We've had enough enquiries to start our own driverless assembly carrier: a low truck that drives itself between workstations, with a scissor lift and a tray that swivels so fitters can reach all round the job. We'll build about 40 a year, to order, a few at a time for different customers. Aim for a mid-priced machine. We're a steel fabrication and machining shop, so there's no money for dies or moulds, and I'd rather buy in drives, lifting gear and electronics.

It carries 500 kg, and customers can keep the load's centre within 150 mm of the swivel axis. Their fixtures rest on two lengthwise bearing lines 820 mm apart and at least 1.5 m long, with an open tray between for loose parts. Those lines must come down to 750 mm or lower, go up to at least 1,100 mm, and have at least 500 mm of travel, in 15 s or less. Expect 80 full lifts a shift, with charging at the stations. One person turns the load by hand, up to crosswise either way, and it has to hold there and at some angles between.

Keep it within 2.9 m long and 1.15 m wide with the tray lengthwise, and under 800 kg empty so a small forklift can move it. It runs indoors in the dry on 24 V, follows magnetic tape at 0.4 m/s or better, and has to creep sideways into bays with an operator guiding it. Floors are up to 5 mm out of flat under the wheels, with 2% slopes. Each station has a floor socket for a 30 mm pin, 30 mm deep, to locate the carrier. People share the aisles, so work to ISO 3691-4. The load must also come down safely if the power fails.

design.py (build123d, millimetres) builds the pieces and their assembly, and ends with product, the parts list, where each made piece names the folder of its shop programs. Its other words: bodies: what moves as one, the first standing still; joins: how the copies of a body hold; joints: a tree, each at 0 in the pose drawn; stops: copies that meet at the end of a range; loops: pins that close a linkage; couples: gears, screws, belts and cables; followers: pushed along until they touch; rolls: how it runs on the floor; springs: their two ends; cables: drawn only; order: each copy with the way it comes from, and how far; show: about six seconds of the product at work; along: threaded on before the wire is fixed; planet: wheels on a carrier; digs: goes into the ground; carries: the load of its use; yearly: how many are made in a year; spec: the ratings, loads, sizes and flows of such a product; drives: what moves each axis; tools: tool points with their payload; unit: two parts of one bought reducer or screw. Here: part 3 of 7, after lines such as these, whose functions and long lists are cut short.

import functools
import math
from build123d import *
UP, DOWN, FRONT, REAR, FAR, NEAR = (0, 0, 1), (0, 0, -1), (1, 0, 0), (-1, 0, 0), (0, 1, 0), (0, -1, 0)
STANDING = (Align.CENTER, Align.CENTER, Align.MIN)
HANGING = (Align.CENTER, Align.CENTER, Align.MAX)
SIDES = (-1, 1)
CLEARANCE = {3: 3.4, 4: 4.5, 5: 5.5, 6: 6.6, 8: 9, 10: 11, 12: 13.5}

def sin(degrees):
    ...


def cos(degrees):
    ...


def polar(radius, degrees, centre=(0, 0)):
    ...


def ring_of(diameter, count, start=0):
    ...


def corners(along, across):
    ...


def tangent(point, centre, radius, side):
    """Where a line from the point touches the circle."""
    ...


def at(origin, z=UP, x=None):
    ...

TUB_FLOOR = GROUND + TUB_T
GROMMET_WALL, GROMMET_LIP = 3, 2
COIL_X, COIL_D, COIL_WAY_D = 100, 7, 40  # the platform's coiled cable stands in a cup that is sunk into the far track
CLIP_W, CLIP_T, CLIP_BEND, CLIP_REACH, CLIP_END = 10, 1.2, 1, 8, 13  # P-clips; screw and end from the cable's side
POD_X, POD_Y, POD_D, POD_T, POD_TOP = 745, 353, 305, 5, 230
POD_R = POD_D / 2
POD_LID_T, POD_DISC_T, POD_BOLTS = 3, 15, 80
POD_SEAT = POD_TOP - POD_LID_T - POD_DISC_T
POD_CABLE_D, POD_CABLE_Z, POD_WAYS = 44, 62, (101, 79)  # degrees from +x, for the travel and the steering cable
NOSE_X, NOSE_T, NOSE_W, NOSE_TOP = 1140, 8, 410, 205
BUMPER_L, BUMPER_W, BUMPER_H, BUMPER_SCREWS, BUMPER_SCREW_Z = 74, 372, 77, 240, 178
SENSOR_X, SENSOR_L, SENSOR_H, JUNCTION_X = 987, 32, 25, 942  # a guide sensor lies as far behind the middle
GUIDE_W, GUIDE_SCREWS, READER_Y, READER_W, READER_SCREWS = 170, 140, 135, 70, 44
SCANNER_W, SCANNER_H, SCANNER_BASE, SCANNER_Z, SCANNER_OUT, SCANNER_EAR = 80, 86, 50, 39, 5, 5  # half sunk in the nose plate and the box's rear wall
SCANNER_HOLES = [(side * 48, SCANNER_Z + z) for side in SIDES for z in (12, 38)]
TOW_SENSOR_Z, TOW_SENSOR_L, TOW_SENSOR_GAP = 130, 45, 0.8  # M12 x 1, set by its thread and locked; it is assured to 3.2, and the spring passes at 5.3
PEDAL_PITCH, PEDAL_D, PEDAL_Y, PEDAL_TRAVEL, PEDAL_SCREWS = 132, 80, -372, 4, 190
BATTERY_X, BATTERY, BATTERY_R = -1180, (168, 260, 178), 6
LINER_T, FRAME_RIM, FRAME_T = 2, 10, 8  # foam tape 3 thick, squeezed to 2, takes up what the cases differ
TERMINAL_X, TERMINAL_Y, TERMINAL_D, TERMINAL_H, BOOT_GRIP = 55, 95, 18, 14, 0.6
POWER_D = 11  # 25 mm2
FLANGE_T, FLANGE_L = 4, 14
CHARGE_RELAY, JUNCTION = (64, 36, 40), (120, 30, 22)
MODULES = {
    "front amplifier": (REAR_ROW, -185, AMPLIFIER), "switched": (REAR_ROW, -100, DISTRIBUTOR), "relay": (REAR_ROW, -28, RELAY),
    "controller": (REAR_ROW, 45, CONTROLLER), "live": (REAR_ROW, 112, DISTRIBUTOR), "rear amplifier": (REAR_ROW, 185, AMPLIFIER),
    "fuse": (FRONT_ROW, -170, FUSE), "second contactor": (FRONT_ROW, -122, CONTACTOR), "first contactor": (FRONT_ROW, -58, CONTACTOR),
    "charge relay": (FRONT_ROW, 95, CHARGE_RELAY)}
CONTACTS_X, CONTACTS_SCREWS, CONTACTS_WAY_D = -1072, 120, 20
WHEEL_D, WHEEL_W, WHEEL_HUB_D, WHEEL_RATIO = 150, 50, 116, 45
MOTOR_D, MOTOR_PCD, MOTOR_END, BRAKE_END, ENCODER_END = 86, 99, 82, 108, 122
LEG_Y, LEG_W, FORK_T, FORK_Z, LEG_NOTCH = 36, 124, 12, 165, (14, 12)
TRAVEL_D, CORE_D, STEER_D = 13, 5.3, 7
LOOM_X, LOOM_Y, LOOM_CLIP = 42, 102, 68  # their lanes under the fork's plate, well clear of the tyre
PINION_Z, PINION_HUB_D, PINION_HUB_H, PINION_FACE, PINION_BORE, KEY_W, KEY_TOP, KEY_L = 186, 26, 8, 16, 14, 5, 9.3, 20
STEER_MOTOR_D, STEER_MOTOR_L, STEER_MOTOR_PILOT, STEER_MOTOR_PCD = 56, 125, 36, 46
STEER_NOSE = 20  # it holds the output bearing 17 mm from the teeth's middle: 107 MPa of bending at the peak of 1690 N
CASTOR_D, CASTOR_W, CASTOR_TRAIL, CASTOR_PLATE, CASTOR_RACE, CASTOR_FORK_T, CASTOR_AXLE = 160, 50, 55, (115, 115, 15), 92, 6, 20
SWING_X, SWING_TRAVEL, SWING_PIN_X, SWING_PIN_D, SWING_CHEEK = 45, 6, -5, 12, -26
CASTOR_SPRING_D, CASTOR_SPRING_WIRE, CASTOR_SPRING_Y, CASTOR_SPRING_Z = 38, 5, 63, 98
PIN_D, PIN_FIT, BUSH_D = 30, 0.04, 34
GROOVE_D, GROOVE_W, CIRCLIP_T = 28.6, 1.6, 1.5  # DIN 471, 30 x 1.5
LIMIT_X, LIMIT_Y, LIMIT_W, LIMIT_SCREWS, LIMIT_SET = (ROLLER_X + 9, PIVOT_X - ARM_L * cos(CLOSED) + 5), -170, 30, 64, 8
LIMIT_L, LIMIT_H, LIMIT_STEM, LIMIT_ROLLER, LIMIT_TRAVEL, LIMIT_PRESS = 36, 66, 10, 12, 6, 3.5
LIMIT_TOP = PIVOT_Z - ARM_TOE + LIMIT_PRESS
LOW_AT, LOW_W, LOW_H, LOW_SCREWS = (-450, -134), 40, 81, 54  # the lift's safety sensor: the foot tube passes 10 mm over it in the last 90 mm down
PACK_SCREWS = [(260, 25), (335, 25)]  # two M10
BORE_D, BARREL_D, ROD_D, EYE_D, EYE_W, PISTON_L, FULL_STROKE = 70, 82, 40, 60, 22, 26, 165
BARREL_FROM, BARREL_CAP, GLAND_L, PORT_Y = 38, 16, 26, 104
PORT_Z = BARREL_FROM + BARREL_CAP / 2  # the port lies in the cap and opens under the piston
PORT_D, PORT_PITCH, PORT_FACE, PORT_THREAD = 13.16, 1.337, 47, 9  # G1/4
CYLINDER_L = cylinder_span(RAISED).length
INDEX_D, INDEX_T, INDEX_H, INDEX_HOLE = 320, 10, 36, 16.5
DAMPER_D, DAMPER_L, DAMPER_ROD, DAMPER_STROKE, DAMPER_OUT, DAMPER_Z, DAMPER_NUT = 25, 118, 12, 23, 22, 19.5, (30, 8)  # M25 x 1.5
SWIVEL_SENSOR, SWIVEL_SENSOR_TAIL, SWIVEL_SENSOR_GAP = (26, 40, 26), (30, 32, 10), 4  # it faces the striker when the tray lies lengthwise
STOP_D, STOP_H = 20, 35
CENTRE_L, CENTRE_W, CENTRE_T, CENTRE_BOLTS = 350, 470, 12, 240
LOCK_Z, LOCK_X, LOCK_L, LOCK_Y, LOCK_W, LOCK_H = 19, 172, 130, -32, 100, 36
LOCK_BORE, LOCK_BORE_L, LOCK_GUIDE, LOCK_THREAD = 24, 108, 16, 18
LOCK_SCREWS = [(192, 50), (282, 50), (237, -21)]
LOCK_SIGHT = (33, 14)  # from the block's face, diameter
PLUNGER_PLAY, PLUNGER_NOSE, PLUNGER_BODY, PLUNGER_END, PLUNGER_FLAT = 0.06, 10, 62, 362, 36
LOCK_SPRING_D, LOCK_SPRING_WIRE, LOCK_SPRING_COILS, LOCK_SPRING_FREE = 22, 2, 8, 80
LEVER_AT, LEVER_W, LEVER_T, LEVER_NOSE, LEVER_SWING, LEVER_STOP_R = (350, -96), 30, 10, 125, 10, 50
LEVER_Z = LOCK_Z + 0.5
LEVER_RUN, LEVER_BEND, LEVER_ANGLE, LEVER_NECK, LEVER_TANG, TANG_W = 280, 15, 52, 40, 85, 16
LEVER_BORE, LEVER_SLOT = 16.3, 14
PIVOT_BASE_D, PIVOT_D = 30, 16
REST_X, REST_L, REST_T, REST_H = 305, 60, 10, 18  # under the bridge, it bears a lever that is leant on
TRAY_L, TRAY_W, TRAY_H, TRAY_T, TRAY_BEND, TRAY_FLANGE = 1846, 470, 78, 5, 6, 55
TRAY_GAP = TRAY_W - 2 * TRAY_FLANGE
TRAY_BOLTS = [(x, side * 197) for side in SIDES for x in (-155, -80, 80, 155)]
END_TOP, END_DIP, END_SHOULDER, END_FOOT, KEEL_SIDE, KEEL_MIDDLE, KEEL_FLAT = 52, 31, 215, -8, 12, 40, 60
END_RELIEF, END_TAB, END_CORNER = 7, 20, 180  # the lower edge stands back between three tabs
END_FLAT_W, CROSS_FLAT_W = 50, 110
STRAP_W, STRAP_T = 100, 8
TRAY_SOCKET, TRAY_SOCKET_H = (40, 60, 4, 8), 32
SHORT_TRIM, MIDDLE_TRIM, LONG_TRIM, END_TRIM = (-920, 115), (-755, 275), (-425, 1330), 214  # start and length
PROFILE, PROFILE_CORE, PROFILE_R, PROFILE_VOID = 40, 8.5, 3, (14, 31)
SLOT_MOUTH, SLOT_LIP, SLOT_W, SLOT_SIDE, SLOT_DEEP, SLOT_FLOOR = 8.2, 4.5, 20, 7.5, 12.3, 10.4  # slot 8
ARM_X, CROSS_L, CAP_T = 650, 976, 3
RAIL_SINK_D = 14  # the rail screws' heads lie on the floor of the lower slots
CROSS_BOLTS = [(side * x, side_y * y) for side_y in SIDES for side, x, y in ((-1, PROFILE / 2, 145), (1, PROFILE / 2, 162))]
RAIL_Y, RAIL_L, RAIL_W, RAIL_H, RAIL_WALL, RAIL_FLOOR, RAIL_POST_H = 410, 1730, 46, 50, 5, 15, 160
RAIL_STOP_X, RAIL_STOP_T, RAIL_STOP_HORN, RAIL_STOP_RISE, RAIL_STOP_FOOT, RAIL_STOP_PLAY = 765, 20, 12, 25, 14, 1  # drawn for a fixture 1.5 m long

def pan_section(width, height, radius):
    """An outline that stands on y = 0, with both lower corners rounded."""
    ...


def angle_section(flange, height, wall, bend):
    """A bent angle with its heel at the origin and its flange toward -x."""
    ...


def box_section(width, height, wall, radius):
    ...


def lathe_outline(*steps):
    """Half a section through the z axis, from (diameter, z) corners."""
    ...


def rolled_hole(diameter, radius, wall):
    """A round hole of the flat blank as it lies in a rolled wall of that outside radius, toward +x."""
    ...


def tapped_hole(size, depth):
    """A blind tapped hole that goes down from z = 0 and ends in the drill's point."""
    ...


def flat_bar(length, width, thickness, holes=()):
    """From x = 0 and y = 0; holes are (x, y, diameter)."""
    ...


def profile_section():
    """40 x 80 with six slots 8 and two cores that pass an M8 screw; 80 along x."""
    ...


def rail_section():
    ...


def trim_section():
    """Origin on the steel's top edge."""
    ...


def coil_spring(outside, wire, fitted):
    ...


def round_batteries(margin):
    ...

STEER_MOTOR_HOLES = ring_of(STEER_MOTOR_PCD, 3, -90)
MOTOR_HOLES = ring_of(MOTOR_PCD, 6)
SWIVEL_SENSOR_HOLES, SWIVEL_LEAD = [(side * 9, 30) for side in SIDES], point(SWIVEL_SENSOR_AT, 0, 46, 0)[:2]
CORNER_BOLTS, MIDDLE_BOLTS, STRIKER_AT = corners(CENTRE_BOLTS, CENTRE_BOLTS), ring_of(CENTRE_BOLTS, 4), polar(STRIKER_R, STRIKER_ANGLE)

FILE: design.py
def make_centre_plate():
    with BuildPart() as plate:
        with BuildSketch():
            RectangleRounded(CENTRE_L, CENTRE_W, 5)
        extrude(amount=CENTRE_T)
        for places, thread in ((CORNER_BOLTS, 12), (MIDDLE_BOLTS, 10)):
            with Locations(*[(x, y, CENTRE_T) for x, y in places]):
                CounterSinkHole(CLEARANCE[thread] / 2, 1.12 * thread, counter_sink_angle=90)  # ISO 10642
        with Locations(*TRAY_BOLTS):
            Hole(10 / 2)  # M10
    return plate.part


def make_stop_post():
    with BuildPart() as post:
        Cylinder(STOP_D / 2, STOP_H, align=STANDING)
    return post.part


def make_lever_rest():
    return flat_bar(REST_L, REST_T, REST_H)


def make_lock_block():
    """Origin under the bore's mouth."""
    with BuildPart() as block:
        with Locations((0, LOCK_Y, 0)):
            Box(LOCK_L, LOCK_W, LOCK_H, align=Align.MIN)
        with Locations(at((0, 0, LOCK_Z), REAR)):
            CounterBoreHole(LOCK_GUIDE / 2, LOCK_BORE / 2, LOCK_BORE_L)
        with Locations(at((LOCK_SIGHT[0], LOCK_Y, LOCK_Z), NEAR)):
            Hole(LOCK_SIGHT[1] / 2, -LOCK_Y)  # for grease
        with Locations(*[at((x - LOCK_X, y, 0), DOWN) for x, y in LOCK_SCREWS]):
            add(tapped_hole(8, LOCK_THREAD), mode=Mode.SUBTRACT)
    return block.part


PLUNGER_D, PLUNGER_STEM, PLUNGER_L = LOCK_BORE - PLUNGER_PLAY, LOCK_GUIDE - PLUNGER_PLAY, PLUNGER_END - INDEX_D / 2
PLUNGER_STEPS = [(0, -PLUNGER_NOSE), (PLUNGER_STEM - 3, -PLUNGER_NOSE), (PLUNGER_STEM, 2.5 - PLUNGER_NOSE), (PLUNGER_STEM, 0), (PLUNGER_D - 1, 0), (PLUNGER_D, 0.5),
                 (PLUNGER_D, PLUNGER_BODY - 0.5), (PLUNGER_D - 1, PLUNGER_BODY), (PLUNGER_STEM, PLUNGER_BODY), (PLUNGER_STEM, PLUNGER_L - 1),
                     (PLUNGER_STEM - 2, PLUNGER_L), (0, PLUNGER_L)]
PLUNGER_PIN = LEVER_AT[0] - INDEX_D / 2
SPRING_PIN_D = 6


def make_lock_plunger():
    """Along z from the shoulder that rests on the index ring; the flat for the lever faces +x."""
    with BuildPart() as plunger:
        revolve(lathe_outline(*PLUNGER_STEPS), Axis.Z)
        with Locations((0, 0, PLUNGER_L)):
            Box(LOCK_GUIDE, LOCK_GUIDE, PLUNGER_FLAT, align=(Align.MIN, Align.CENTER, Align.MAX), mode=Mode.SUBTRACT)
        with Locations(at((0, 0, PLUNGER_PIN), FRONT)):
            Hole(SPRING_PIN_D / 2, LOCK_GUIDE)
    return plunger.part


LOCK_SPRING_FROM = INDEX_D / 2 + PLUNGER_BODY
LOCK_SPRING_L = LOCK_X + LOCK_BORE_L - LOCK_SPRING_FROM


def make_lock_spring():
    return coil_spring(LOCK_SPRING_D, LOCK_SPRING_WIRE, LOCK_SPRING_L)


PIVOT_TOP = LEVER_Z + LEVER_T + 0.5
PIVOT_STEPS = [(0, 0), (PIVOT_BASE_D, 0), (PIVOT_BASE_D, LEVER_Z), (PIVOT_D, LEVER_Z), (PIVOT_D, PIVOT_TOP - 0.5), (PIVOT_D - 1, PIVOT_TOP), (0, PIVOT_TOP)]
PIVOT_THREAD = 15


def make_lever_pivot():
    with BuildPart() as pivot:
        revolve(lathe_outline(*PIVOT_STEPS), Axis.Z)
        with Locations((0, 0, PIVOT_TOP)):
            add(tapped_hole(8, PIVOT_THREAD), mode=Mode.SUBTRACT)
    return pivot.part


LEVER_TAIL = Pos(0, -LEVER_RUN, -LEVER_BEND) * Rot(LEVER_ANGLE, 0, 0) * Pos(0, 0, LEVER_BEND)  # where the bend ends


def lever_blade():
    with BuildSketch() as blade:
        with Locations(Location((0, LEVER_NOSE), 180)):
            add(pan_section(LEVER_W, LEVER_NOSE + LEVER_RUN, 4))
        Circle(LEVER_BORE / 2, mode=Mode.SUBTRACT)
        with Locations((0, -LEVER_AT[1])):
            SlotOverall(LEVER_SLOT, SPRING_PIN_D + 1.2, rotation=90, mode=Mode.SUBTRACT)
    return blade.sketch


def lever_tail():
    with BuildSketch() as tail:
        Rectangle(LEVER_W, LEVER_NECK, align=(Align.CENTER, Align.MAX))
        Rectangle(TANG_W, LEVER_NECK + LEVER_TANG, align=(Align.CENTER, Align.MAX))
    return tail.sketch


def make_lock_lever():
    with BuildPart() as lever:
        extrude(lever_blade(), LEVER_T, UP)
        with BuildSketch(Plane.XZ.offset(LEVER_RUN)):
            Rectangle(LEVER_W, LEVER_T, align=(Align.CENTER, Align.MIN))
        revolve(axis=Axis((0, -LEVER_RUN, -LEVER_BEND), FRONT), revolution_arc=LEVER_ANGLE)
        extrude(LEVER_TAIL * lever_tail(), LEVER_T)
    return lever.part


# ---------------------------------------------------------------- tray and rails


def make_tray_side():
    with BuildPart() as side:
        extrude(Plane.YZ * angle_section(TRAY_FLANGE, TRAY_H, TRAY_T, TRAY_BEND), TRAY_L / 2, both=True)
        with Locations(*[(x, y - TRAY_W / 2) for x, y in TRAY_BOLTS if y > 0]):
            Hole(CLEARANCE[10] / 2, TRAY_T)
    return side.part


def make_tray_end():
    half = [(END_TAB, END_FOOT), (END_TAB + END_RELIEF, END_FOOT + END_RELIEF), (END_CORNER - END_RELIEF, END_FOOT + END_RELIEF), (END_CORNER, END_FOOT),
            (TRAY_W / 2, END_FOOT), (TRAY_W / 2, END_TOP), (END_SHOULDER, END_TOP)]
    with BuildPart() as end:
        with BuildSketch():
            Polygon(*half, (0, END_DIP), *[(-y, z) for y, z in reversed(half)], align=None)
        extrude(amount=TRAY_T)
    return end.part


def make_tray_keel():
    with BuildPart() as keel:
        with BuildSketch():
            Polygon((-TRAY_W / 2, 0), (-TRAY_W / 2, -KEEL_SIDE), (-KEEL_FLAT / 2, -KEEL_MIDDLE), (KEEL_FLAT / 2, -KEEL_MIDDLE), (TRAY_W / 2, -KEEL_SIDE), (TRAY_W / 2, 0),
                align=None)
        extrude(amount=TRAY_T)
    return keel.part


def make_end_flat():
    return flat_bar(END_FLAT_W, TRAY_GAP, TRAY_T)


def make_cross_flat():
    return flat_bar(CROSS_FLAT_W, TRAY_GAP, TRAY_T, [(CROSS_FLAT_W / 2 + x, TRAY_GAP / 2 + y, CLEARANCE[8]) for x, y in CROSS_BOLTS])


def make_cross_strap():
    """Welded along both edges to flanges and flat, and across its ends in the groove of each bend."""
    return flat_bar(STRAP_W, TRAY_W, STRAP_T, [(STRAP_W / 2 + x, TRAY_W / 2 + y, CLEARANCE[8]) for x, y in CROSS_BOLTS])


def make_tray_socket():
    with BuildPart() as socket:
        extrude(box_section(*TRAY_SOCKET), TRAY_SOCKET_H)
    return socket.part


def edge_trim(length):
    with BuildPart() as trim:
        extrude(Plane.YZ * trim_section(), length, FRONT)
    return trim.part


def make_short_trim():
    return edge_trim(SHORT_TRIM[1])


def make_middle_trim():
    return edge_trim(MIDDLE_TRIM[1])


def make_long_trim():
    return edge_trim(LONG_TRIM[1])


def make_end_trim():
    return edge_trim(END_TRIM)


def make_cross_profile():
    with BuildPart() as profile:
        extrude(profile_section(), CROSS_L / 2, both=True)
        with Locations(*[at((x, -PROFILE / 2, z), NEAR) for x, z in corners(PROFILE, 2 * RAIL_Y)]):
            CounterBoreHole(CLEARANCE[8] / 2, RAIL_SINK_D / 2, SLOT_DEEP, PROFILE)
    return profile.part


def make_rail_post():
    with BuildPart() as post:
        extrude(profile_section(), RAIL_POST_H)
    return post.part


def make_rail():
    with BuildPart() as rail:
        extrude(Plane.YZ * rail_section(), RAIL_L / 2, both=True)
    return rail.part


def make_rail_stop():
    """A yoke that is pushed up round the rail, with its origin under the rail; its horns hold a fixture's end."""
    gap, top = RAIL_W + 2 * RAIL_STOP_PLAY, RAIL_H + RAIL_STOP_RISE
    with BuildPart() as stop:
        with BuildSketch(Plane.YZ) as yoke:
            with Locations((0, -RAIL_STOP_FOOT)):
                Rectangle(gap + 2 * RAIL_STOP_HORN, RAIL_STOP_FOOT + top, align=(Align.CENTER, Align.MIN))
            Rectangle(gap, top, align=(Align.CENTER, Align.MIN), mode=Mode.SUBTRACT)
            fillet(yoke.vertices().group_by(Axis.Y)[-1], 4)
        extrude(amount=RAIL_STOP_T / 2, both=True)
        Hole(CLEARANCE[8] / 2)
    return stop.part


# ---------------------------------------------------------------- standard parts

SOCKET_HEAD = {4: (7, 3), 5: (8.5, 4), 6: (10, 5), 8: (13, 6), 10: (16, 8)}  # ISO 4762: head, key
BUTTON_HEAD = {3: (5.6, 2.4, 2), 6: (10.5, 3.3, 4), 8: (14, 4.4, 5)}  # ISO 7380, ISO 7045: head, height, key
HEX_HEAD = {6: (10, 4), 8: (13, 5.3), 10: (16, 6.4)}  # ISO 4017: across flats, height
NUT_H = 8.4  # ISO 4032, M10
PAD_WASHER, CROSS_WASHER = (6.4, 18, 1.6), (8.4, 16, 1.6)  # ISO 7093, ISO 7089


def screw(size, length, head, key, top):
    """head: (diameter, z) corners from the shank upward."""
    with BuildPart() as part:
        revolve(lathe_outline((0, -length), (size - 1, -length), (size, 0.5 - length), *head, (0, top)), Axis.Z)
        with BuildSketch(Plane.XY.offset(top)):
            RegularPolygon(key / 2, 6, major_radius=False)
        extrude(amount=-0.45 * size, mode=Mode.SUBTRACT)
    return part.part


@functools.cache
def make_cap_screw(size, length):
    head, key = SOCKET_HEAD[size]
    return screw(size, length, [(size, 0), (head, 0), (head, 0.9 * size), (head - 0.2 * size, size)], key, size)


@functools.cache
def make_button_screw(size, length):
    head, height, key = BUTTON_HEAD[size]
    return screw(size, length, [(size, 0), (head, 0), (head, 0.15 * height), (0.85 * head, 0.6 * height), (0.5 * head, height)], key, height)


@functools.cache
def make_sunk_screw(size, length):
    return screw(size, length, [(size, -0.62 * size), (2.24 * size, 0)], 2 * size / 3, 0)


@functools.cache
def make_set_screw(size, length):
    return screw(size, length, [(size, 0)], size / 2, 0)


@functools.cache
def make_hex_bolt(size, length):
    flats, height = HEX_HEAD[size]
    with BuildPart() as bolt:
        with BuildSketch():
            RegularPolygon(flats / 2, 6, major_radius=False)
        extrude(amount=height)
        Cylinder(size / 2, length, align=HANGING)
        chamfer(bolt.edges().sort_by(Axis.Z)[0], 0.6)
    return bolt.part


@functools.cache
def make_pad_bolt():
    """DIN 6921, M6 x 20; its flange spans the pad's slot."""
    flats, flange, edge, height = HEX_HEAD[6][0], 14.2, 1.1, 6.6
    with BuildPart() as bolt:
        with BuildSketch():
            RegularPolygon(flats / 2, 6, major_radius=False)
        extrude(amount=height)
        revolve(lathe_outline((0, -20), (5, -20), (6, -19.5), (6, 0), (flange, 0), (flange, edge), (flats - 1, 2 * edge), (0, 2 * edge)), Axis.Z)
    return bolt.part


@functools.cache
def make_nut(size, flats, height):
    with BuildPart() as nut:
        with BuildSketch():
            RegularPolygon(flats / 2, 6, major_radius=False)
            Circle(size / 2, mode=Mode.SUBTRACT)
        extrude(amount=height)
    return nut.part


@functools.cache
def make_ring(bore, outside, length):
    """Washers, shims, spacers and wrapped bushes."""
    with BuildPart() as ring:
        Cylinder(outside / 2, length, align=STANDING)
        Hole(bore / 2)
    return ring.part


def make_spring_pin(length):
    """ISO 8752, as it sits in its drilled hole; the slot faces +x, the way of the load."""
    with BuildPart() as pin:
        Cylinder(SPRING_PIN_D / 2, length, align=STANDING)
        chamfer(pin.edges().filter_by(GeomType.CIRCLE), 0.6)
        Hole(0.3 * SPRING_PIN_D)
        Box(SPRING_PIN_D, 0.7, length, align=(Align.MIN, Align.CENTER, Align.MIN), mode=Mode.SUBTRACT)
    return pin.part


@functools.cache
def make_grommet(hole, wall):
    """The wall lies from z = 0 upward."""
    bore, rim = hole - 2 * GROMMET_WALL, round(1.14 * hole)
    with BuildPart() as grommet:
        revolve(lathe_outline((bore, -GROMMET_LIP), (rim - 2, -GROMMET_LIP), (rim, 0), (hole, 0), (hole, wall), (rim, wall), (rim - 2, wall + GROMMET_LIP),
            (bore, wall + GROMMET_LIP)), Axis.Z)
    return grommet.part


def make_pod_grommet():
    """As it lies in a pod's rolled wall, toward +x."""
    def tube(outside, wall):
        return Pos(0, 0, -POD_CABLE_D) * make_ring(2 * (outside - wall), 2 * outside, 2 * POD_CABLE_D)

    with BuildPart() as grommet:
        add(tube(POD_R + GROMMET_LIP, POD_T + 2 * GROMMET_LIP))
        add(rolled_hole(round(1.14 * POD_CABLE_D), POD_R, POD_T), mode=Mode.INTERSECT)
        add(tube(POD_R, POD_T) - rolled_hole(POD_CABLE_D, POD_R, POD_T), mode=Mode.SUBTRACT)
        add(rolled_hole(POD_CABLE_D - 2 * GROMMET_WALL, POD_R, POD_T), mode=Mode.SUBTRACT)
    return grommet.part


@functools.cache
def make_clip(d):
    """A P-clip, screwed shut on z = 0; the cable runs along y, and the screw stands toward +x."""
    loop, bend, end = (d + CLIP_T) / 2, CLIP_BEND + CLIP_T / 2, d / 2 + CLIP_END
    centre, upper = loop + CLIP_T / 2, 1.5 * CLIP_T + 0.2
    fall = math.degrees(math.asin((centre - upper - bend) / (loop + bend)))
    with BuildPart() as clip:
        with BuildLine(Plane.XZ) as path:
            Line((end, CLIP_T / 2), (0, CLIP_T / 2))
            CenterArc((0, centre), loop, -90, -270 - fall)
            CenterArc(((loop + bend) * cos(fall), upper + bend), bend, 180 - fall, 90 + fall)
            Line(((loop + bend) * cos(fall), upper), (end, upper))
        with BuildSketch(Plane((end, 0, CLIP_T / 2), FAR, REAR)):
            Rectangle(CLIP_W, CLIP_T)
        sweep(path=path.line)
        with Locations((d / 2 + CLIP_REACH, 0)):
            Hole(4.4 / 2)
    return clip.part


def make_cable_gland():
    with BuildPart() as gland:
        revolve(lathe_outline((0, -8), (12, -8), (12, 5.5), (16.8, 5.5), (16.8, 17), (12, 22), (0, 22)), Axis.Z)
        with BuildSketch():
            RegularPolygon(15 / 2, 6, major_radius=False)
        extrude(amount=3.5)
        Hole(COIL_D / 2)
    return gland.part


def make_grease_nipple():
    """DIN 3405 A, M6, flush type."""
    with BuildPart() as nipple:
        with BuildSketch():
            RegularPolygon(7 / 2, 6, major_radius=False)
        extrude(amount=3)
        Cylinder(6 / 2, 6, align=HANGING)
        with Locations((0, 0, 3)):
            CounterSinkHole(1, 2.5, counter_sink_angle=120)
    return nipple.part


def make_circlip():
    with BuildPart() as clip:
        with BuildSketch():
            with Locations((0, 0.7)):
                Circle(GROOVE_D / 2 + 2.8)
            with Locations((-4.1, -16), (4.1, -16)):
                Circle(3)
            Circle(GROOVE_D / 2, mode=Mode.SUBTRACT)
            Rectangle(4.2, PIN_D, align=(Align.CENTER, Align.MAX), mode=Mode.SUBTRACT)
            with Locations((-4.4, -16.4), (4.4, -16.4)):
                Circle(1, mode=Mode.SUBTRACT)
        extrude(amount=CIRCLIP_T)
    return clip.part


@functools.cache
def make_slot_nut(size):
    """Its shoulders lie on z = 0, the slot runs along x."""
    half = [(4.35, -6.4), (6.75, -4), (6.75, 0), (3.9, 0), (3.9, 1.2)]
    with BuildPart() as nut:
        with BuildSketch(Plane.YZ):
            Polygon(*half, *[(-y, z) for y, z in reversed(half)], align=None)
        extrude(amount=9, both=True)
        Hole(size / 2)
    return nut.part


def make_outer_ring(bore, outside, width, track, roller, count, inner_pcd, thread, outer_pcd, sink_d, sink):
    """Crossed roller bearing; the counterbores face -z."""
    vee = 0.7 * roller
    with BuildPart() as ring:
        revolve(lathe_outline((track + 0.5, 0), (outside, 0), (outside, width - 0.7), (outside - 1.4, width), (track + 0.5, width), (track + 0.5, width / 2 + vee),
                              (track + 0.5 + 2 * vee, width / 2), (track + 0.5, width / 2 - vee)), Axis.Z)
        with Locations(*[at((x, y, 0), DOWN) for x, y in ring_of(outer_pcd, count)]):
            CounterBoreHole(CLEARANCE[thread] / 2, sink_d / 2, sink)
    return ring.part


def make_inner_ring(bore, outside, width, track, roller, count, inner_pcd, thread, outer_pcd, sink_d, sink):
    vee = 0.7 * roller
    with BuildPart() as ring:
        revolve(lathe_outline((bore + 1.4, 0), (track - 0.5, 0), (track - 0.5, width / 2 - vee), (track, width / 2 - vee), (track + 2 * vee, width / 2),
            (track, width / 2 + vee),
                              (track - 0.5, width / 2 + vee), (track - 0.5, width), (bore, width), (bore, 0.7)), Axis.Z)
        with Locations(*ring_of(inner_pcd, count)):
            Hole(thread / 2)
    return ring.part


# ---------------------------------------------------------------- bought units

# Hub drive, along z from the wheel's middle toward the motor
SPINDLE_END, FLANGE_FROM, SHAFT_D, STATOR_D, ROTOR_D, STACK = -11, WHEEL_W / 2 + 1, 12, 76, 47, (42, 74)
BRAKE_D, COVER_D, COVER = 60, 84, (88, 116)  # the cover passes the leg's bore
OUTLET_SEAT, OUTLET_TILT, OUTLET_H, OUTLET_THREAD = 39, 24, 24, (20, 7, 1.5)  # the leads' gland; its thread's diameter, length and pitch
OUTLET = at((*polar(OUTLET_SEAT, -90 - OUTLET_TILT), LOOM_Y), (-sin(OUTLET_TILT), -cos(OUTLET_TILT), 0), (cos(OUTLET_TILT), -sin(OUTLET_TILT), 0))


def make_travel_housing():
    with BuildPart() as housing:
        revolve(lathe_outline((SHAFT_D + 0.1, SPINDLE_END), (MOTOR_D - 2.1, SPINDLE_END), (MOTOR_D - 2.1, FLANGE_FROM), (WHEEL_HUB_D - 4, FLANGE_FROM),
            (WHEEL_HUB_D - 4, LEG_Y),
                              (MOTOR_D - 0.06, LEG_Y), (MOTOR_D - 0.06, MOTOR_END - 1), (MOTOR_D - 2, MOTOR_END), (SHAFT_D + 0.1, MOTOR_END),
                                  (SHAFT_D + 0.1, STACK[1] + 3),
                              (STATOR_D, STACK[1] + 3), (STATOR_D, STACK[0] - 3), (SHAFT_D + 0.1, STACK[0] - 3)), Axis.Z)
        with Locations(*MOTOR_HOLES):
            Hole(6 / 2)
    return housing.part


def make_travel_stator():
    with BuildPart() as stator:
        with BuildSketch(Plane.XY.offset(STACK[0])):
            Circle(STATOR_D / 2)
            Circle(ROTOR_D / 2 + 0.6, mode=Mode.SUBTRACT)
            with PolarLocations(ROTOR_D / 2 + 4, 12):
                Rectangle(10, 3, mode=Mode.SUBTRACT)
        extrude(amount=STACK[1] - STACK[0])
    return stator.part


def make_travel_rotor():
    with BuildPart() as rotor:
        revolve(lathe_outline((0, SPINDLE_END - 9), (SHAFT_D, SPINDLE_END - 9), (SHAFT_D, STACK[0]), (ROTOR_D, STACK[0]), (ROTOR_D, STACK[1]), (SHAFT_D, STACK[1]),
                              (SHAFT_D, ENCODER_END - 5), (0, ENCODER_END - 5)), Axis.Z)
    return rotor.part


def make_travel_brake():
    with BuildPart() as brake:
        revolve(lathe_outline((SHAFT_D + 0.1, MOTOR_END), (STATOR_D, MOTOR_END), (STATOR_D, COVER[0]), (BRAKE_D, COVER[0]), (BRAKE_D, BRAKE_END),
                              (SHAFT_D + 0.1, BRAKE_END)), Axis.Z)
    return brake.part


def make_travel_encoder():
    """It lies in the cover over the brake, from which the motor's leads come out."""
    with BuildPart() as encoder:
        revolve(lathe_outline((BRAKE_D + 0.2, COVER[0]), (COVER_D, COVER[0]), (COVER_D, COVER[1]), (56, COVER[1]), (52, ENCODER_END), (0, ENCODER_END),
                              (0, ENCODER_END - 3), (SHAFT_D + 0.1, ENCODER_END - 3), (SHAFT_D + 0.1, BRAKE_END), (BRAKE_D + 0.2, BRAKE_END)), Axis.Z)
        with Locations(OUTLET * Pos(0, 0, COVER_D / 2 - OUTLET_SEAT)):
            CounterBoreHole(OUTLET_THREAD[0] / 2, 14.5, COVER_D / 2 - OUTLET_SEAT, COVER_D / 2 - OUTLET_SEAT + OUTLET_THREAD[1] + 1)
    return encoder.part


def make_travel_gland():
    """The leads run unbroken to the amplifier, where they have their keyed plug."""
    size, length, _ = OUTLET_THREAD
    with BuildPart() as gland:
        revolve(lathe_outline((0, -length), (size, -length), (size, OUTLET_H - 2), (size - 3, OUTLET_H), (0, OUTLET_H)), Axis.Z)
        for z, height in ((0, 6), (11, 8)):
            with BuildSketch(Plane.XY.offset(z)):
                RegularPolygon(24 / 2, 6, major_radius=False)
            extrude(amount=height)
        Hole(TRAVEL_D / 2)
    return gland.part


def make_wheel_hub():
    """Ring gear and outer race of the reducer."""
    with BuildPart() as hub:
        revolve(lathe_outline((0, -WHEEL_W / 2 - 3), (MOTOR_D, -WHEEL_W / 2 - 3), (MOTOR_D + 4, -WHEEL_W / 2), (WHEEL_HUB_D, -WHEEL_W / 2),
            (WHEEL_HUB_D, WHEEL_W / 2 + 0.8), (MOTOR_D - 2, WHEEL_W / 2 + 0.8),
                              (MOTOR_D - 2, SPINDLE_END - 0.2), (SHAFT_D + 2, SPINDLE_END - 0.2), (SHAFT_D + 2, SPINDLE_END - 10), (0, SPINDLE_END - 10)), Axis.Z)
    return hub.part


def make_drive_tyre():
    with BuildPart() as tyre:
        Cylinder(WHEEL_D / 2, WHEEL_W)
        fillet(tyre.edges().filter_by(GeomType.CIRCLE), 5)
        Hole(WHEEL_HUB_D / 2)
    return tyre.part


STEER_PLUG = (42, -92)  # y and z of the socket on the gear motor

def make_steering_motor():
    with BuildPart() as motor:
        revolve(lathe_outline((0, -STEER_MOTOR_L), (44, -STEER_MOTOR_L), (44, 14 - STEER_MOTOR_L), (STEER_MOTOR_D - 4, 14 - STEER_MOTOR_L), (STEER_MOTOR_D - 4, -58),
            (STEER_MOTOR_D, -58), (STEER_MOTOR_D, 0),
                              (STEER_MOTOR_PILOT - 0.06, 0), (STEER_MOTOR_PILOT - 0.06, STEER_NOSE), (PINION_BORE + 0.06, STEER_NOSE),
                              (PINION_BORE + 0.06, -30), (0, -30)), Axis.Z)
        with Locations((0, STEER_PLUG[0] - 10, STEER_PLUG[1])):
            Box(20, 36, 18, align=HANGING)
        with Locations(*STEER_MOTOR_HOLES):
            Cylinder(5 / 2, 10, align=HANGING, mode=Mode.SUBTRACT)
    return motor.part


def make_steering_shaft():
    top = PINION_Z + PINION_HUB_H + PINION_FACE - FORK_Z
    with BuildPart() as shaft:
        with Locations((0, 0, -29.8)):
            Cylinder(PINION_BORE / 2 - 0.01, top + 29.8, align=STANDING)
        with Locations((0, 0, top - 2)):
            Box(KEY_W - 0.02, KEY_TOP - 0.3, KEY_L, align=(Align.CENTER, Align.MIN, Align.MAX))  # its key
    return shaft.part


CASTOR_CROWN = POD_SEAT - CASTOR_PLATE[2] - 14
CASTOR_HUB = CASTOR_W + 10


def make_castor_plate():
    with BuildPart() as plate:
        with BuildSketch(Plane.XY.offset(POD_SEAT)):
            RectangleRounded(*CASTOR_PLATE[:2], 12)
            with Locations(*corners(POD_BOLTS, POD_BOLTS)):
                Circle(10 / 2, mode=Mode.SUBTRACT)
        extrude(amount=-CASTOR_PLATE[2])
        revolve(lathe_outline((0, POD_SEAT - 1), (CASTOR_RACE - 6, POD_SEAT - 1), (CASTOR_RACE - 6, CASTOR_CROWN + 6.1), (24, CASTOR_CROWN + 6.1),
            (24, CASTOR_CROWN - CASTOR_FORK_T - 0.1),
                              (36, CASTOR_CROWN - CASTOR_FORK_T - 0.1), (30, CASTOR_CROWN - CASTOR_FORK_T - 6), (0, CASTOR_CROWN - CASTOR_FORK_T - 6)),
                                  Axis.Z)  # upper race and king pin
    return plate.part


def make_castor_fork():
    axle = (-CASTOR_TRAIL, CASTOR_D / 2)
    nose, tail = (CASTOR_RACE / 2, CASTOR_CROWN - 20), (-CASTOR_RACE / 2 - 10, CASTOR_CROWN)
    with BuildPart() as fork:
        with BuildSketch(Plane.XZ):
            Polygon(tangent(nose, axle, 22, -1), nose, (nose[0], CASTOR_CROWN), tail, tangent(tail, axle, 22, 1), align=None)
            with Locations(axle):
                Circle(22)
        extrude(amount=CASTOR_HUB / 2 + CASTOR_FORK_T, both=True)
        with Locations((0, 0, CASTOR_CROWN - CASTOR_FORK_T)):
            Box(POD_D, CASTOR_HUB, POD_TOP, align=HANGING, mode=Mode.SUBTRACT)
        with Locations((0, 0, CASTOR_CROWN)):
            Cylinder(CASTOR_RACE / 2, 6, align=STANDING)  # lower race
            Hole(12.05, 2 * CASTOR_FORK_T)
        with Locations(at((axle[0], 0, axle[1]), FAR)):
            Cylinder(CASTOR_AXLE / 2, CASTOR_HUB + 2 * CASTOR_FORK_T + 16)
    return fork.part


SWING_ARM = SWING_X + CASTOR_TRAIL
SWING = math.degrees(math.asin(SWING_TRAVEL / SWING_ARM))
SWING_PLAY = 2 * (SWING_X - SWING_PIN_X) * sin(SWING / 2)
SWING_GAP = CASTOR_HUB + 2 * CASTOR_FORK_T + 0.4
SPRING_SEATS = [(-CASTOR_TRAIL, side * CASTOR_SPRING_Y) for side in SIDES]
SPRING_SEAT, SPRING_SPIGOT = CASTOR_SPRING_D + 6, (CASTOR_SPRING_D / 2 - CASTOR_SPRING_WIRE - 1, 6)
SPRING_ROOF = CASTOR_CROWN - CASTOR_FORK_T


def make_sprung_fork():
    pivot, shoulder = (SWING_X, CASTOR_D / 2), (CASTOR_RACE / 2, CASTOR_CROWN)
    with BuildPart() as fork:
        with BuildSketch(Plane.XZ):
            Polygon((SWING_CHEEK, pivot[1] - 22), (SWING_X, pivot[1] - 22), tangent(shoulder, pivot, 22, -1), shoulder, (SWING_CHEEK, CASTOR_CROWN), align=None)
            with Locations(pivot):
                Circle(22)
            with Locations((SWING_PIN_X, pivot[1])):
                Circle(SWING_PIN_D / 2 + SWING_PLAY, mode=Mode.SUBTRACT)  # the arm's stop pin plays in it
        extrude(amount=SWING_GAP / 2 + CASTOR_FORK_T, both=True)
        with Locations((0, 0, SPRING_ROOF)):
            Box(POD_D, SWING_GAP, POD_TOP, align=HANGING, mode=Mode.SUBTRACT)
        with Locations((SWING_CHEEK, 0, SPRING_ROOF)):
            Box(SWING_CHEEK + CASTOR_TRAIL + SPRING_SEAT / 2, 2 * CASTOR_SPRING_Y + SPRING_SEAT, CASTOR_FORK_T, align=(Align.MAX, Align.CENTER, Align.MIN))
        with Locations(*[(x, y, SPRING_ROOF) for x, y in SPRING_SEATS]):
            Cylinder(*SPRING_SPIGOT, align=HANGING)
        with Locations((0, 0, CASTOR_CROWN)):
            Cylinder(CASTOR_RACE / 2, 6, align=STANDING)  # lower race
            Hole(12.05, 2 * CASTOR_FORK_T)
        with Locations(at((SWING_X, 0, pivot[1]), FAR)):
            Cylinder(CASTOR_AXLE / 2, SWING_GAP + 2 * CASTOR_FORK_T + 16)
    return fork.part


def make_sprung_arm():
    axle, pivot = [at((x, 0, CASTOR_D / 2), FAR) for x in (-CASTOR_TRAIL, SWING_X)]
    with BuildPart() as arm:
        with BuildSketch(Plane.XZ):
            with Locations((SWING_X - SWING_ARM / 2, CASTOR_D / 2)):
                SlotCenterToCenter(SWING_ARM, 2 * CASTOR_AXLE)
        extrude(amount=CASTOR_HUB / 2 + CASTOR_FORK_T, both=True)
        with Locations((-CASTOR_TRAIL, 0, CASTOR_SPRING_Z)):
            Box(SPRING_SEAT, 2 * CASTOR_SPRING_Y + SPRING_SEAT, 2 * CASTOR_FORK_T, align=HANGING)
        with Locations(*[(x, y, CASTOR_SPRING_Z) for x, y in SPRING_SEATS]):
            Cylinder(*SPRING_SPIGOT, align=STANDING)
        with Locations(at((SWING_PIN_X, 0, CASTOR_D / 2), FAR)):
            Cylinder(SWING_PIN_D / 2, SWING_GAP + 2 * CASTOR_FORK_T)
        Box(POD_D, CASTOR_HUB, POD_TOP, align=STANDING, mode=Mode.SUBTRACT)
        with Locations(axle):
            Cylinder(CASTOR_AXLE / 2, CASTOR_HUB)
        with Locations(pivot):
            Cylinder(CASTOR_AXLE / 2 + 5, CASTOR_HUB)
            Hole(CASTOR_AXLE / 2 + 0.05)
    return arm.part


def make_castor_spring():
    return coil_spring(CASTOR_SPRING_D, CASTOR_SPRING_WIRE, SPRING_ROOF - CASTOR_SPRING_Z)


def make_castor_wheel():
    with BuildPart() as wheel:
        Cylinder(CASTOR_D / 2, CASTOR_W)
        fillet(wheel.edges().filter_by(GeomType.CIRCLE), 6)
        with Locations((0, 0, CASTOR_W / 2), (0, 0, -CASTOR_W / 2)):
            Cylinder(0.38 * CASTOR_D, 0.6 * CASTOR_W, mode=Mode.SUBTRACT)
        Cylinder(CASTOR_AXLE + 6, CASTOR_HUB - 0.4)
        Hole(CASTOR_AXLE / 2 + 0.05)
    return wheel.part


BORE_FROM = BARREL_FROM + BARREL_CAP
BORE_TO = BORE_FROM + FULL_STROKE + PISTON_L


def cylinder_eye(z, toward):
    """A bushed eye for a 30 mm pin along y, on its neck."""
    with BuildPart() as eye:
        with BuildSketch(Plane.XZ):
            with Locations((0, z)):
                Circle(EYE_D / 2)
            with Locations((0, z + toward * BARREL_FROM / 2)):
                Rectangle(ROD_D - 8, BARREL_FROM + 2)
            with Locations((0, z)):
                Circle(PIN_D / 2, mode=Mode.SUBTRACT)
        extrude(amount=EYE_W / 2, both=True)
    return eye.part


def make_cylinder_barrel():
    with BuildPart() as barrel:
        revolve(lathe_outline((0, BARREL_FROM), (BARREL_D - 6, BARREL_FROM), (BARREL_D, BARREL_FROM + 3), (BARREL_D, BORE_TO + GLAND_L - 3),
            (BARREL_D - 6, BORE_TO + GLAND_L),
                              (ROD_D + 0.1, BORE_TO + GLAND_L), (ROD_D + 0.1, BORE_TO), (BORE_D, BORE_TO), (BORE_D, BORE_FROM), (0, BORE_FROM)), Axis.Z)
        add(cylinder_eye(0, 1))
        with Locations(*[at((0, side * PORT_FACE, PORT_Z), (0, side, 0)) for side in SIDES]):
            Cylinder(12, PORT_THREAD + 2.5, align=HANGING)  # G1/4 port and bleed boss
        with Locations(*[at((0, side * PORT_FACE, PORT_Z), (0, side, 0)) for side in SIDES]):
            CounterBoreHole(3, PORT_D / 2, PORT_THREAD + 1, PORT_FACE)
        with Locations((0, 0, BORE_FROM)):
            Hole(4, BORE_FROM - PORT_Z + 4)
    return barrel.part


def make_cylinder_rod():
    with BuildPart() as rod:
        revolve(lathe_outline((0, BORE_TO - PISTON_L), (BORE_D - 0.1, BORE_TO - PISTON_L), (BORE_D - 0.1, BORE_TO), (ROD_D, BORE_TO),
            (ROD_D, CYLINDER_L - BARREL_FROM + 2), (0, CYLINDER_L - BARREL_FROM + 2)), Axis.Z)
        add(cylinder_eye(CYLINDER_L, -1))
    return rod.part


def make_burst_valve():
    """Origin on the port's face; its elbow takes the hose toward +x."""
    reach = PORT_Y - PORT_FACE
    with BuildPart() as valve:
        with BuildSketch():
            RegularPolygon(11, 6, major_radius=False)
        extrude(amount=reach + 10)
        Cylinder(PORT_D / 2, PORT_THREAD, align=HANGING)
        with Locations(at((0, 0, reach), FRONT)):
            Cylinder(8, 30, align=STANDING)
            Cylinder(3, 30, align=STANDING, mode=Mode.SUBTRACT)
        with Locations((0, 0, reach + 4)):
            Cylinder(3.5, reach + 20, align=HANGING, mode=Mode.SUBTRACT)
    return valve.part


def make_bleed_plug():
    with BuildPart() as plug:
        with BuildSketch():
            RegularPolygon(9.5, 6, major_radius=False)
        extrude(amount=8)
        Cylinder(PORT_D / 2, PORT_THREAD, align=HANGING)
    return plug.part


# Power pack: boxes as lower corner and size, on the tub's floor
TANK, MANIFOLD, VALVES, PUMP_RELAY = ((66, -60, 4), (165, 150, 128)), ((231, -30, 0), (130, 115, 104)), ((361, -25, 8), (62, 70, 66)), ((361, 52, 36), (52, 52, 66))
PUMP_AT, PUMP_D, PUMP_L, OIL_PORT = (312, 54), 92, 98, (246, 22)
MANIFOLD_END, MANIFOLD_SIDE, MANIFOLD_TOP = Vector(MANIFOLD[0]) + Vector(MANIFOLD[1])
VALVE_SCREWS, VALVE_PLATE_T = [(262, -18), (262, 54), (345, -18)], 10
RELAY_SCREWS = [(68, 50), (68, 88)]  # y and z
OVERRIDE, OVERRIDE_L = at(Vector(VALVES[0]) + Vector(2, -62, 26), FRONT), 72  # the lowering valve's axis


def make_power_pack():
    """Tank with the gear pump in it, manifold, and motor."""
    with BuildPart() as pack:
        with Locations(TANK[0]):
            Box(*TANK[1], align=Align.MIN)
        fillet(pack.edges().filter_by(Axis.X), 5)
        with Locations(Vector(TANK[0]) + Vector(3, 3, 3)):
            Box(*[size - 6 for size in TANK[1]], align=Align.MIN, mode=Mode.SUBTRACT)
        with Locations((TANK[0][0] + 45, 35, TANK[0][2] + TANK[1][2])):
            Cylinder(15, 14, align=STANDING)  # filler and breather
            Hole(2, 14)
        with Locations(MANIFOLD[0]):
            Box(*MANIFOLD[1], align=Align.MIN)
        with Locations(at((MANIFOLD[0][0], 25, 50), REAR)):
            Cylinder(28, 70, align=STANDING)  # pump and suction filter, in the tank
        with Locations(at((PUMP_AT[0], MANIFOLD_SIDE, PUMP_AT[1]), FAR)):
            Cylinder(PUMP_D / 2, PUMP_L, align=STANDING)
        fillet(pack.edges().sort_by(Axis.Y)[-1], 10)
        with Locations(at((OIL_PORT[0], MANIFOLD_SIDE, OIL_PORT[1]), FAR)):
            Cylinder(9, 14, align=STANDING)
            Hole(3, 20)
        with Locations(*PACK_SCREWS):
            Hole(10 / 2, 22)
        with Locations(*[(x, y, MANIFOLD_TOP) for x, y in VALVE_SCREWS], *[at((MANIFOLD_END, y, z), FRONT) for y, z in RELAY_SCREWS]):
            Hole(6 / 2, 14)
    return pack.part


def make_valve_block():
    """Check, relief, flow and lowering valves, and the test elbow."""
    (x, y, z), (length, width, height) = VALVES
    top = MANIFOLD_TOP + VALVE_PLATE_T
    with BuildPart() as block:
        with Locations(VALVES[0]):
            Box(*VALVES[1], align=Align.MIN)
        with Locations((x - 110, MANIFOLD[0][1], MANIFOLD_TOP)):
            Box(110 + length / 2, 95, VALVE_PLATE_T, align=Align.MIN)
        with Locations((x, y, z + height)):
            Box(length / 2, width, MANIFOLD_TOP - z - height, align=Align.MIN)
        for place, flats, rise in (((x + 47, y + 18, z + height), 20, 30), ((x + 47, y + 52, z + height), 17, 22), ((x - 25, 45, top), 22, 14),
            ((x - 70, 36, top), 19, 20), ((x - 60, -5, top), 24, 10)):
            with BuildSketch(Plane(place)):
                RegularPolygon(flats / 2, 6, major_radius=False)
            extrude(amount=rise / 2)
            with Locations(place):
                Cylinder(flats / 3, rise, align=STANDING)
        with Locations(at((x + 14, y, z + 26), NEAR)):
            Cylinder(10, 62, align=STANDING)
        with Locations(OVERRIDE):
            Cylinder(12, 56, align=STANDING)
            Cylinder(7, OVERRIDE_L, align=STANDING)  # takes the pull cable, which opens the valve against its spring
        with Locations(*[(*place, top) for place in VALVE_SCREWS]):
            Hole(CLEARANCE[6] / 2, VALVE_PLATE_T)
    return block.part


def make_pump_relay():
    with BuildPart() as relay:
        with Locations(PUMP_RELAY[0]):
            Box(*PUMP_RELAY[1], align=Align.MIN)
        fillet(relay.edges().filter_by(Axis.X), 8)
        with Locations(*[at((MANIFOLD_END + PUMP_RELAY[1][0], y, z), FRONT) for y, z in RELAY_SCREWS]):
            CounterBoreHole(CLEARANCE[6] / 2, 5.5, PUMP_RELAY[1][0] - VALVE_PLATE_T)
    return relay.part


LIMIT_COLLAR = LIMIT_H - 24


def make_limit_switch():
    with BuildPart() as switch:
        Box(LIMIT_SCREWS + 2 * LIMIT_SET + 12, LIMIT_W, FLANGE_T, align=STANDING)
        Box(LIMIT_L, LIMIT_W, LIMIT_H, align=STANDING)
        chamfer(switch.edges().group_by(Axis.Z)[-1], 2)
        revolve(lathe_outline((0, LIMIT_H), (LIMIT_STEM + 0.1, LIMIT_H), (LIMIT_STEM + 0.1, LIMIT_COLLAR + 3), (LIMIT_STEM + 4.1, LIMIT_COLLAR + 3),
                              (LIMIT_STEM + 4.1, LIMIT_COLLAR - LIMIT_TRAVEL), (0, LIMIT_COLLAR - LIMIT_TRAVEL)), Axis.Z, mode=Mode.SUBTRACT)
        with BuildSketch():
            with GridLocations(LIMIT_SCREWS, 0, 2, 1):
                SlotCenterToCenter(2 * LIMIT_SET, CLEARANCE[5])
        extrude(amount=FLANGE_T, mode=Mode.SUBTRACT)
    return switch.part


def make_limit_plunger():
    """As it stands when free, with its roller."""
    axle = LIMIT_TOP - TUB_FLOOR - LIMIT_ROLLER / 2
    with BuildPart() as plunger:
        revolve(lathe_outline((0, LIMIT_COLLAR), (LIMIT_STEM + 4, LIMIT_COLLAR), (LIMIT_STEM + 4, LIMIT_COLLAR + 3), (LIMIT_STEM, LIMIT_COLLAR + 3), (LIMIT_STEM, axle),
                              (0, axle)), Axis.Z)
        with Locations(at((0, 0, axle), FAR)):
            Cylinder(LIMIT_ROLLER / 2, LIMIT_STEM / 2)
    return plunger.part


def make_lift_sensor():
    with BuildPart() as sensor:
        Box(LOW_W, LOW_W, LOW_H, align=STANDING)
        chamfer(sensor.edges().group_by(Axis.Z)[-1], 2)
        Box(LOW_SCREWS + FLANGE_L, LOW_W, FLANGE_T, align=STANDING)
        with GridLocations(LOW_SCREWS, 0, 2, 1):
            Hole(CLEARANCE[5] / 2)
    return sensor.part


PEDAL_BASE, PEDAL_BACK = (244, 96, 24), 76  # size; from the buttons to the cable's socket


def make_foot_switch():
    with BuildPart() as base:
        with BuildSketch():
            RectangleRounded(*PEDAL_BASE[:2], 30)
        extrude(amount=PEDAL_BASE[2])
        with Locations((0, PEDAL_BACK, 0)):
            Box(44, 36, 56, align=(Align.CENTER, Align.MAX, Align.MIN))
        with Locations((0, 0, PEDAL_BASE[2])):
            with GridLocations(PEDAL_PITCH, 0, 2, 1):
                Hole(15.1, 16)
        with GridLocations(PEDAL_SCREWS, 0, 2, 1):
            Cylinder(5 / 2, 7, align=STANDING, mode=Mode.SUBTRACT)
    return base.part


def make_pedal():
    with BuildPart() as pedal:
        with Locations((0, 0, PEDAL_TRAVEL)):
            Cylinder(PEDAL_D / 2, 18, align=STANDING)
        fillet(pedal.edges().sort_by(Axis.Z)[-1], 8)
        Cylinder(15, 22)
    return pedal.part


def make_bumper():
    with BuildPart() as bumper:
        Box(BUMPER_L, BUMPER_W, BUMPER_H, align=(Align.MIN, Align.CENTER, Align.MAX))
        fillet(bumper.edges().filter_by(lambda e: e.center().X > 1), 8)
        with Locations(*[at((0, side * BUMPER_SCREWS / 2, BUMPER_SCREW_Z - NOSE_TOP), REAR) for side in SIDES]):
            Hole(8 / 2, 14)
    return bumper.part


def floor_sensor(width, screws):
    with BuildPart() as sensor:
        Box(SENSOR_L, width, SENSOR_H, align=HANGING)
        chamfer(sensor.edges().filter_by(Axis.Z), 2)
        with GridLocations(0, screws, 1, 2):
            Hole(5 / 2, 10)
    return sensor.part


def make_guide_sensor():
    return floor_sensor(GUIDE_W, GUIDE_SCREWS)


def make_tag_reader():
    return floor_sensor(READER_W, READER_SCREWS)


SCANNER_PLUG = (SCANNER_OUT - SCANNER_W / 2, -28, 65)


def make_scanner():
    """Origin under it, on the wall's outer face; it looks along +x, and its beam sweeps 108 mm above the floor."""
    with BuildPart() as scanner:
        with Locations((SCANNER_OUT, 0)):
            Cylinder(SCANNER_W / 2, SCANNER_BASE, align=STANDING)
            Box(SCANNER_W / 2, SCANNER_W, SCANNER_BASE, align=(Align.MAX, Align.CENTER, Align.MIN))
        with Locations((SCANNER_OUT, 0, SCANNER_BASE)):
            Cone(SCANNER_W / 2 - 12, SCANNER_W / 2 - 4, SCANNER_H - SCANNER_BASE, align=STANDING)  # window
        Box(SCANNER_W / 2 - SCANNER_OUT, SCANNER_W, SCANNER_H, align=(Align.MAX, Align.CENTER, Align.MIN))
        Box(SCANNER_EAR, SCANNER_W + 28, SCANNER_BASE, align=(Align.MIN, Align.CENTER, Align.MIN))
        with Locations(*[at((0, y, z - SCANNER_Z), FRONT) for y, z in SCANNER_HOLES]):
            Hole(CLEARANCE[4] / 2)
    return scanner.part


def make_pin_sensor():
    """Origin on its face; the barrel is threaded from end to end."""
    with BuildPart() as sensor:
        Cylinder(12 / 2, TOW_SENSOR_L, align=STANDING)
        chamfer(sensor.edges().filter_by(GeomType.CIRCLE), 0.5)
    return sensor.part


DAMPER_COLLAR = -2 * DAMPER_STROKE  # where the rod's collar rests when it is out


def make_damper_body():
    """Origin on the face of its stop collar."""
    bore, pocket, floor = DAMPER_ROD + 0.1, DAMPER_ROD + 4.1, DAMPER_COLLAR - 3 - DAMPER_STROKE
    with BuildPart() as body:
        revolve(lathe_outline((0, -DAMPER_L), (DAMPER_D - 2, -DAMPER_L), (DAMPER_D, 1 - DAMPER_L), (DAMPER_D, -1), (DAMPER_D - 2, 0), (bore, 0), (bore, DAMPER_COLLAR),
                              (pocket, DAMPER_COLLAR), (pocket, floor), (0, floor)), Axis.Z)
    return body.part


def make_damper_rod():
    with BuildPart() as rod:
        revolve(lathe_outline((0, DAMPER_COLLAR - 3), (DAMPER_ROD + 4, DAMPER_COLLAR - 3), (DAMPER_ROD + 4, DAMPER_COLLAR), (DAMPER_ROD, DAMPER_COLLAR),
                              (DAMPER_ROD, DAMPER_OUT), (0, DAMPER_OUT)), Axis.Z)
        fillet(rod.edges().sort_by(Axis.Z)[-1], 4)
    return rod.part


def make_swivel_sensor():
    with BuildPart() as sensor:
        Box(*SWIVEL_SENSOR, align=STANDING)
        chamfer(sensor.edges().group_by(Axis.Z)[-1], 1.5)
        with Locations((0, SWIVEL_SENSOR[1] / 2)):
            Box(*SWIVEL_SENSOR_TAIL, align=(Align.CENTER, Align.MIN, Align.MIN))
        with Locations(*SWIVEL_SENSOR_HOLES):
            Hole(CLEARANCE[4] / 2)
    return sensor.part


def make_battery():
    with BuildPart() as battery:
        Box(*BATTERY, align=STANDING)
        fillet(battery.edges().filter_by(Axis.Z), BATTERY_R)
        with Locations(*[(TERMINAL_X, side * TERMINAL_Y, BATTERY[2]) for side in SIDES]):
            Cylinder(TERMINAL_D / 2, TERMINAL_H, align=STANDING)
    return battery.part


def make_terminal_boot():
    """The cable leaves toward +x."""
    snout = at((0, 0, TERMINAL_H / 2), FRONT)
    with BuildPart() as boot:
        Cylinder(TERMINAL_D / 2 + 3, TERMINAL_H + 3, align=STANDING)
        fillet(boot.edges().sort_by(Axis.Z)[-1], 2)
        with Locations(snout):
            Cylinder(POWER_D / 2 + 1.2, 30, align=STANDING)
            Cylinder(POWER_D / 2, 30, align=STANDING, mode=Mode.SUBTRACT)
        Cylinder((TERMINAL_D - BOOT_GRIP) / 2, TERMINAL_H, align=STANDING, mode=Mode.SUBTRACT)
    return boot.part


def make_battery_liner():
    with BuildPart() as liner:
        extrude(round_batteries(LINER_T) - round_batteries(0), FRAME_T, UP)
    return liner.part


SOCKET_H = 8


def socket_places(size, count):
    """Up to ten lie in one row, more in two."""
    rows = (0,) if count <= 10 else (-size[1] / 4, size[1] / 4)
    ways = count // len(rows)
    return [((k + 0.5 - ways / 2) * size[0] / ways, y, size[2]) for y in rows for k in range(ways)]


def control_module(size, sockets):
    """A cased unit on two feet, with keyed sockets on its top."""
    length, width, height = size
    places = socket_places(size, sockets)
    with BuildPart() as module:
        Box(length, width, height, align=STANDING)
        chamfer(module.edges().group_by(Axis.Z)[-1], 1.5)
        Box(length + 2 * FLANGE_L, width - 4, FLANGE_T, align=STANDING)
        with GridLocations(length + FLANGE_L, 0, 2, 1):
            Hole(CLEARANCE[5] / 2)
        with Locations(*places):
            Box(places[1][0] - places[0][0] - 4, 16, SOCKET_H, align=STANDING)
    return module.part


SOCKETS = {  # from -x to +x, the near row first
    **dict.fromkeys(("front amplifier", "rear amplifier"), ("motion", "bus", "supply", "stop", "travel", "steering")),
    "controller": ("rear guide", "front", "relay", "rear", "aerial", "front guide", "supply", "charge", "board"),
    "relay": ("front motion", "front", "stop", "platform", "pendant", "second", "scanner", "pilot",
              "key", "rear motion", "rear", "first", "supply", "controller", "nose", "lift"),
    "switched": ("front", "pump", "rear", "plus", "board", "minus"),
    "live": ("relay", "controller", "spare", "plus", "minus", "charge"),
    "fuse": ("switched", "live", "minus", "isolator", "plus", "socket"),
    "first contactor": ("coil", "out", "tap", "in"),
    "second contactor": ("coil", "spare", "out", "in"),
    "charge relay": ("coil", "out", "in"),
    "nose": ("scanner", "bumper", "pin", "lamp", "stop", "trunk"),
    "top": ("trunk", "swivel", "spare", "far stop", "reset", "near stop")}


def make_module(name):
    return control_module(MODULES[name][2], len(SOCKETS[name]))


def make_junction_box():
    return control_module(JUNCTION, len(SOCKETS["nose"]))


def make_charge_contacts():
    with BuildPart() as contacts:
        Box(50, CONTACTS_SCREWS + 30, 12, align=HANGING)
        with Locations(*[(0, side * 28, -12) for side in SIDES]):
            Box(40, 26, 4, align=HANGING)
        with GridLocations(0, CONTACTS_SCREWS, 1, 2):
            Hole(6 / 2)
    return contacts.part


ISOLATOR_BODY = 30
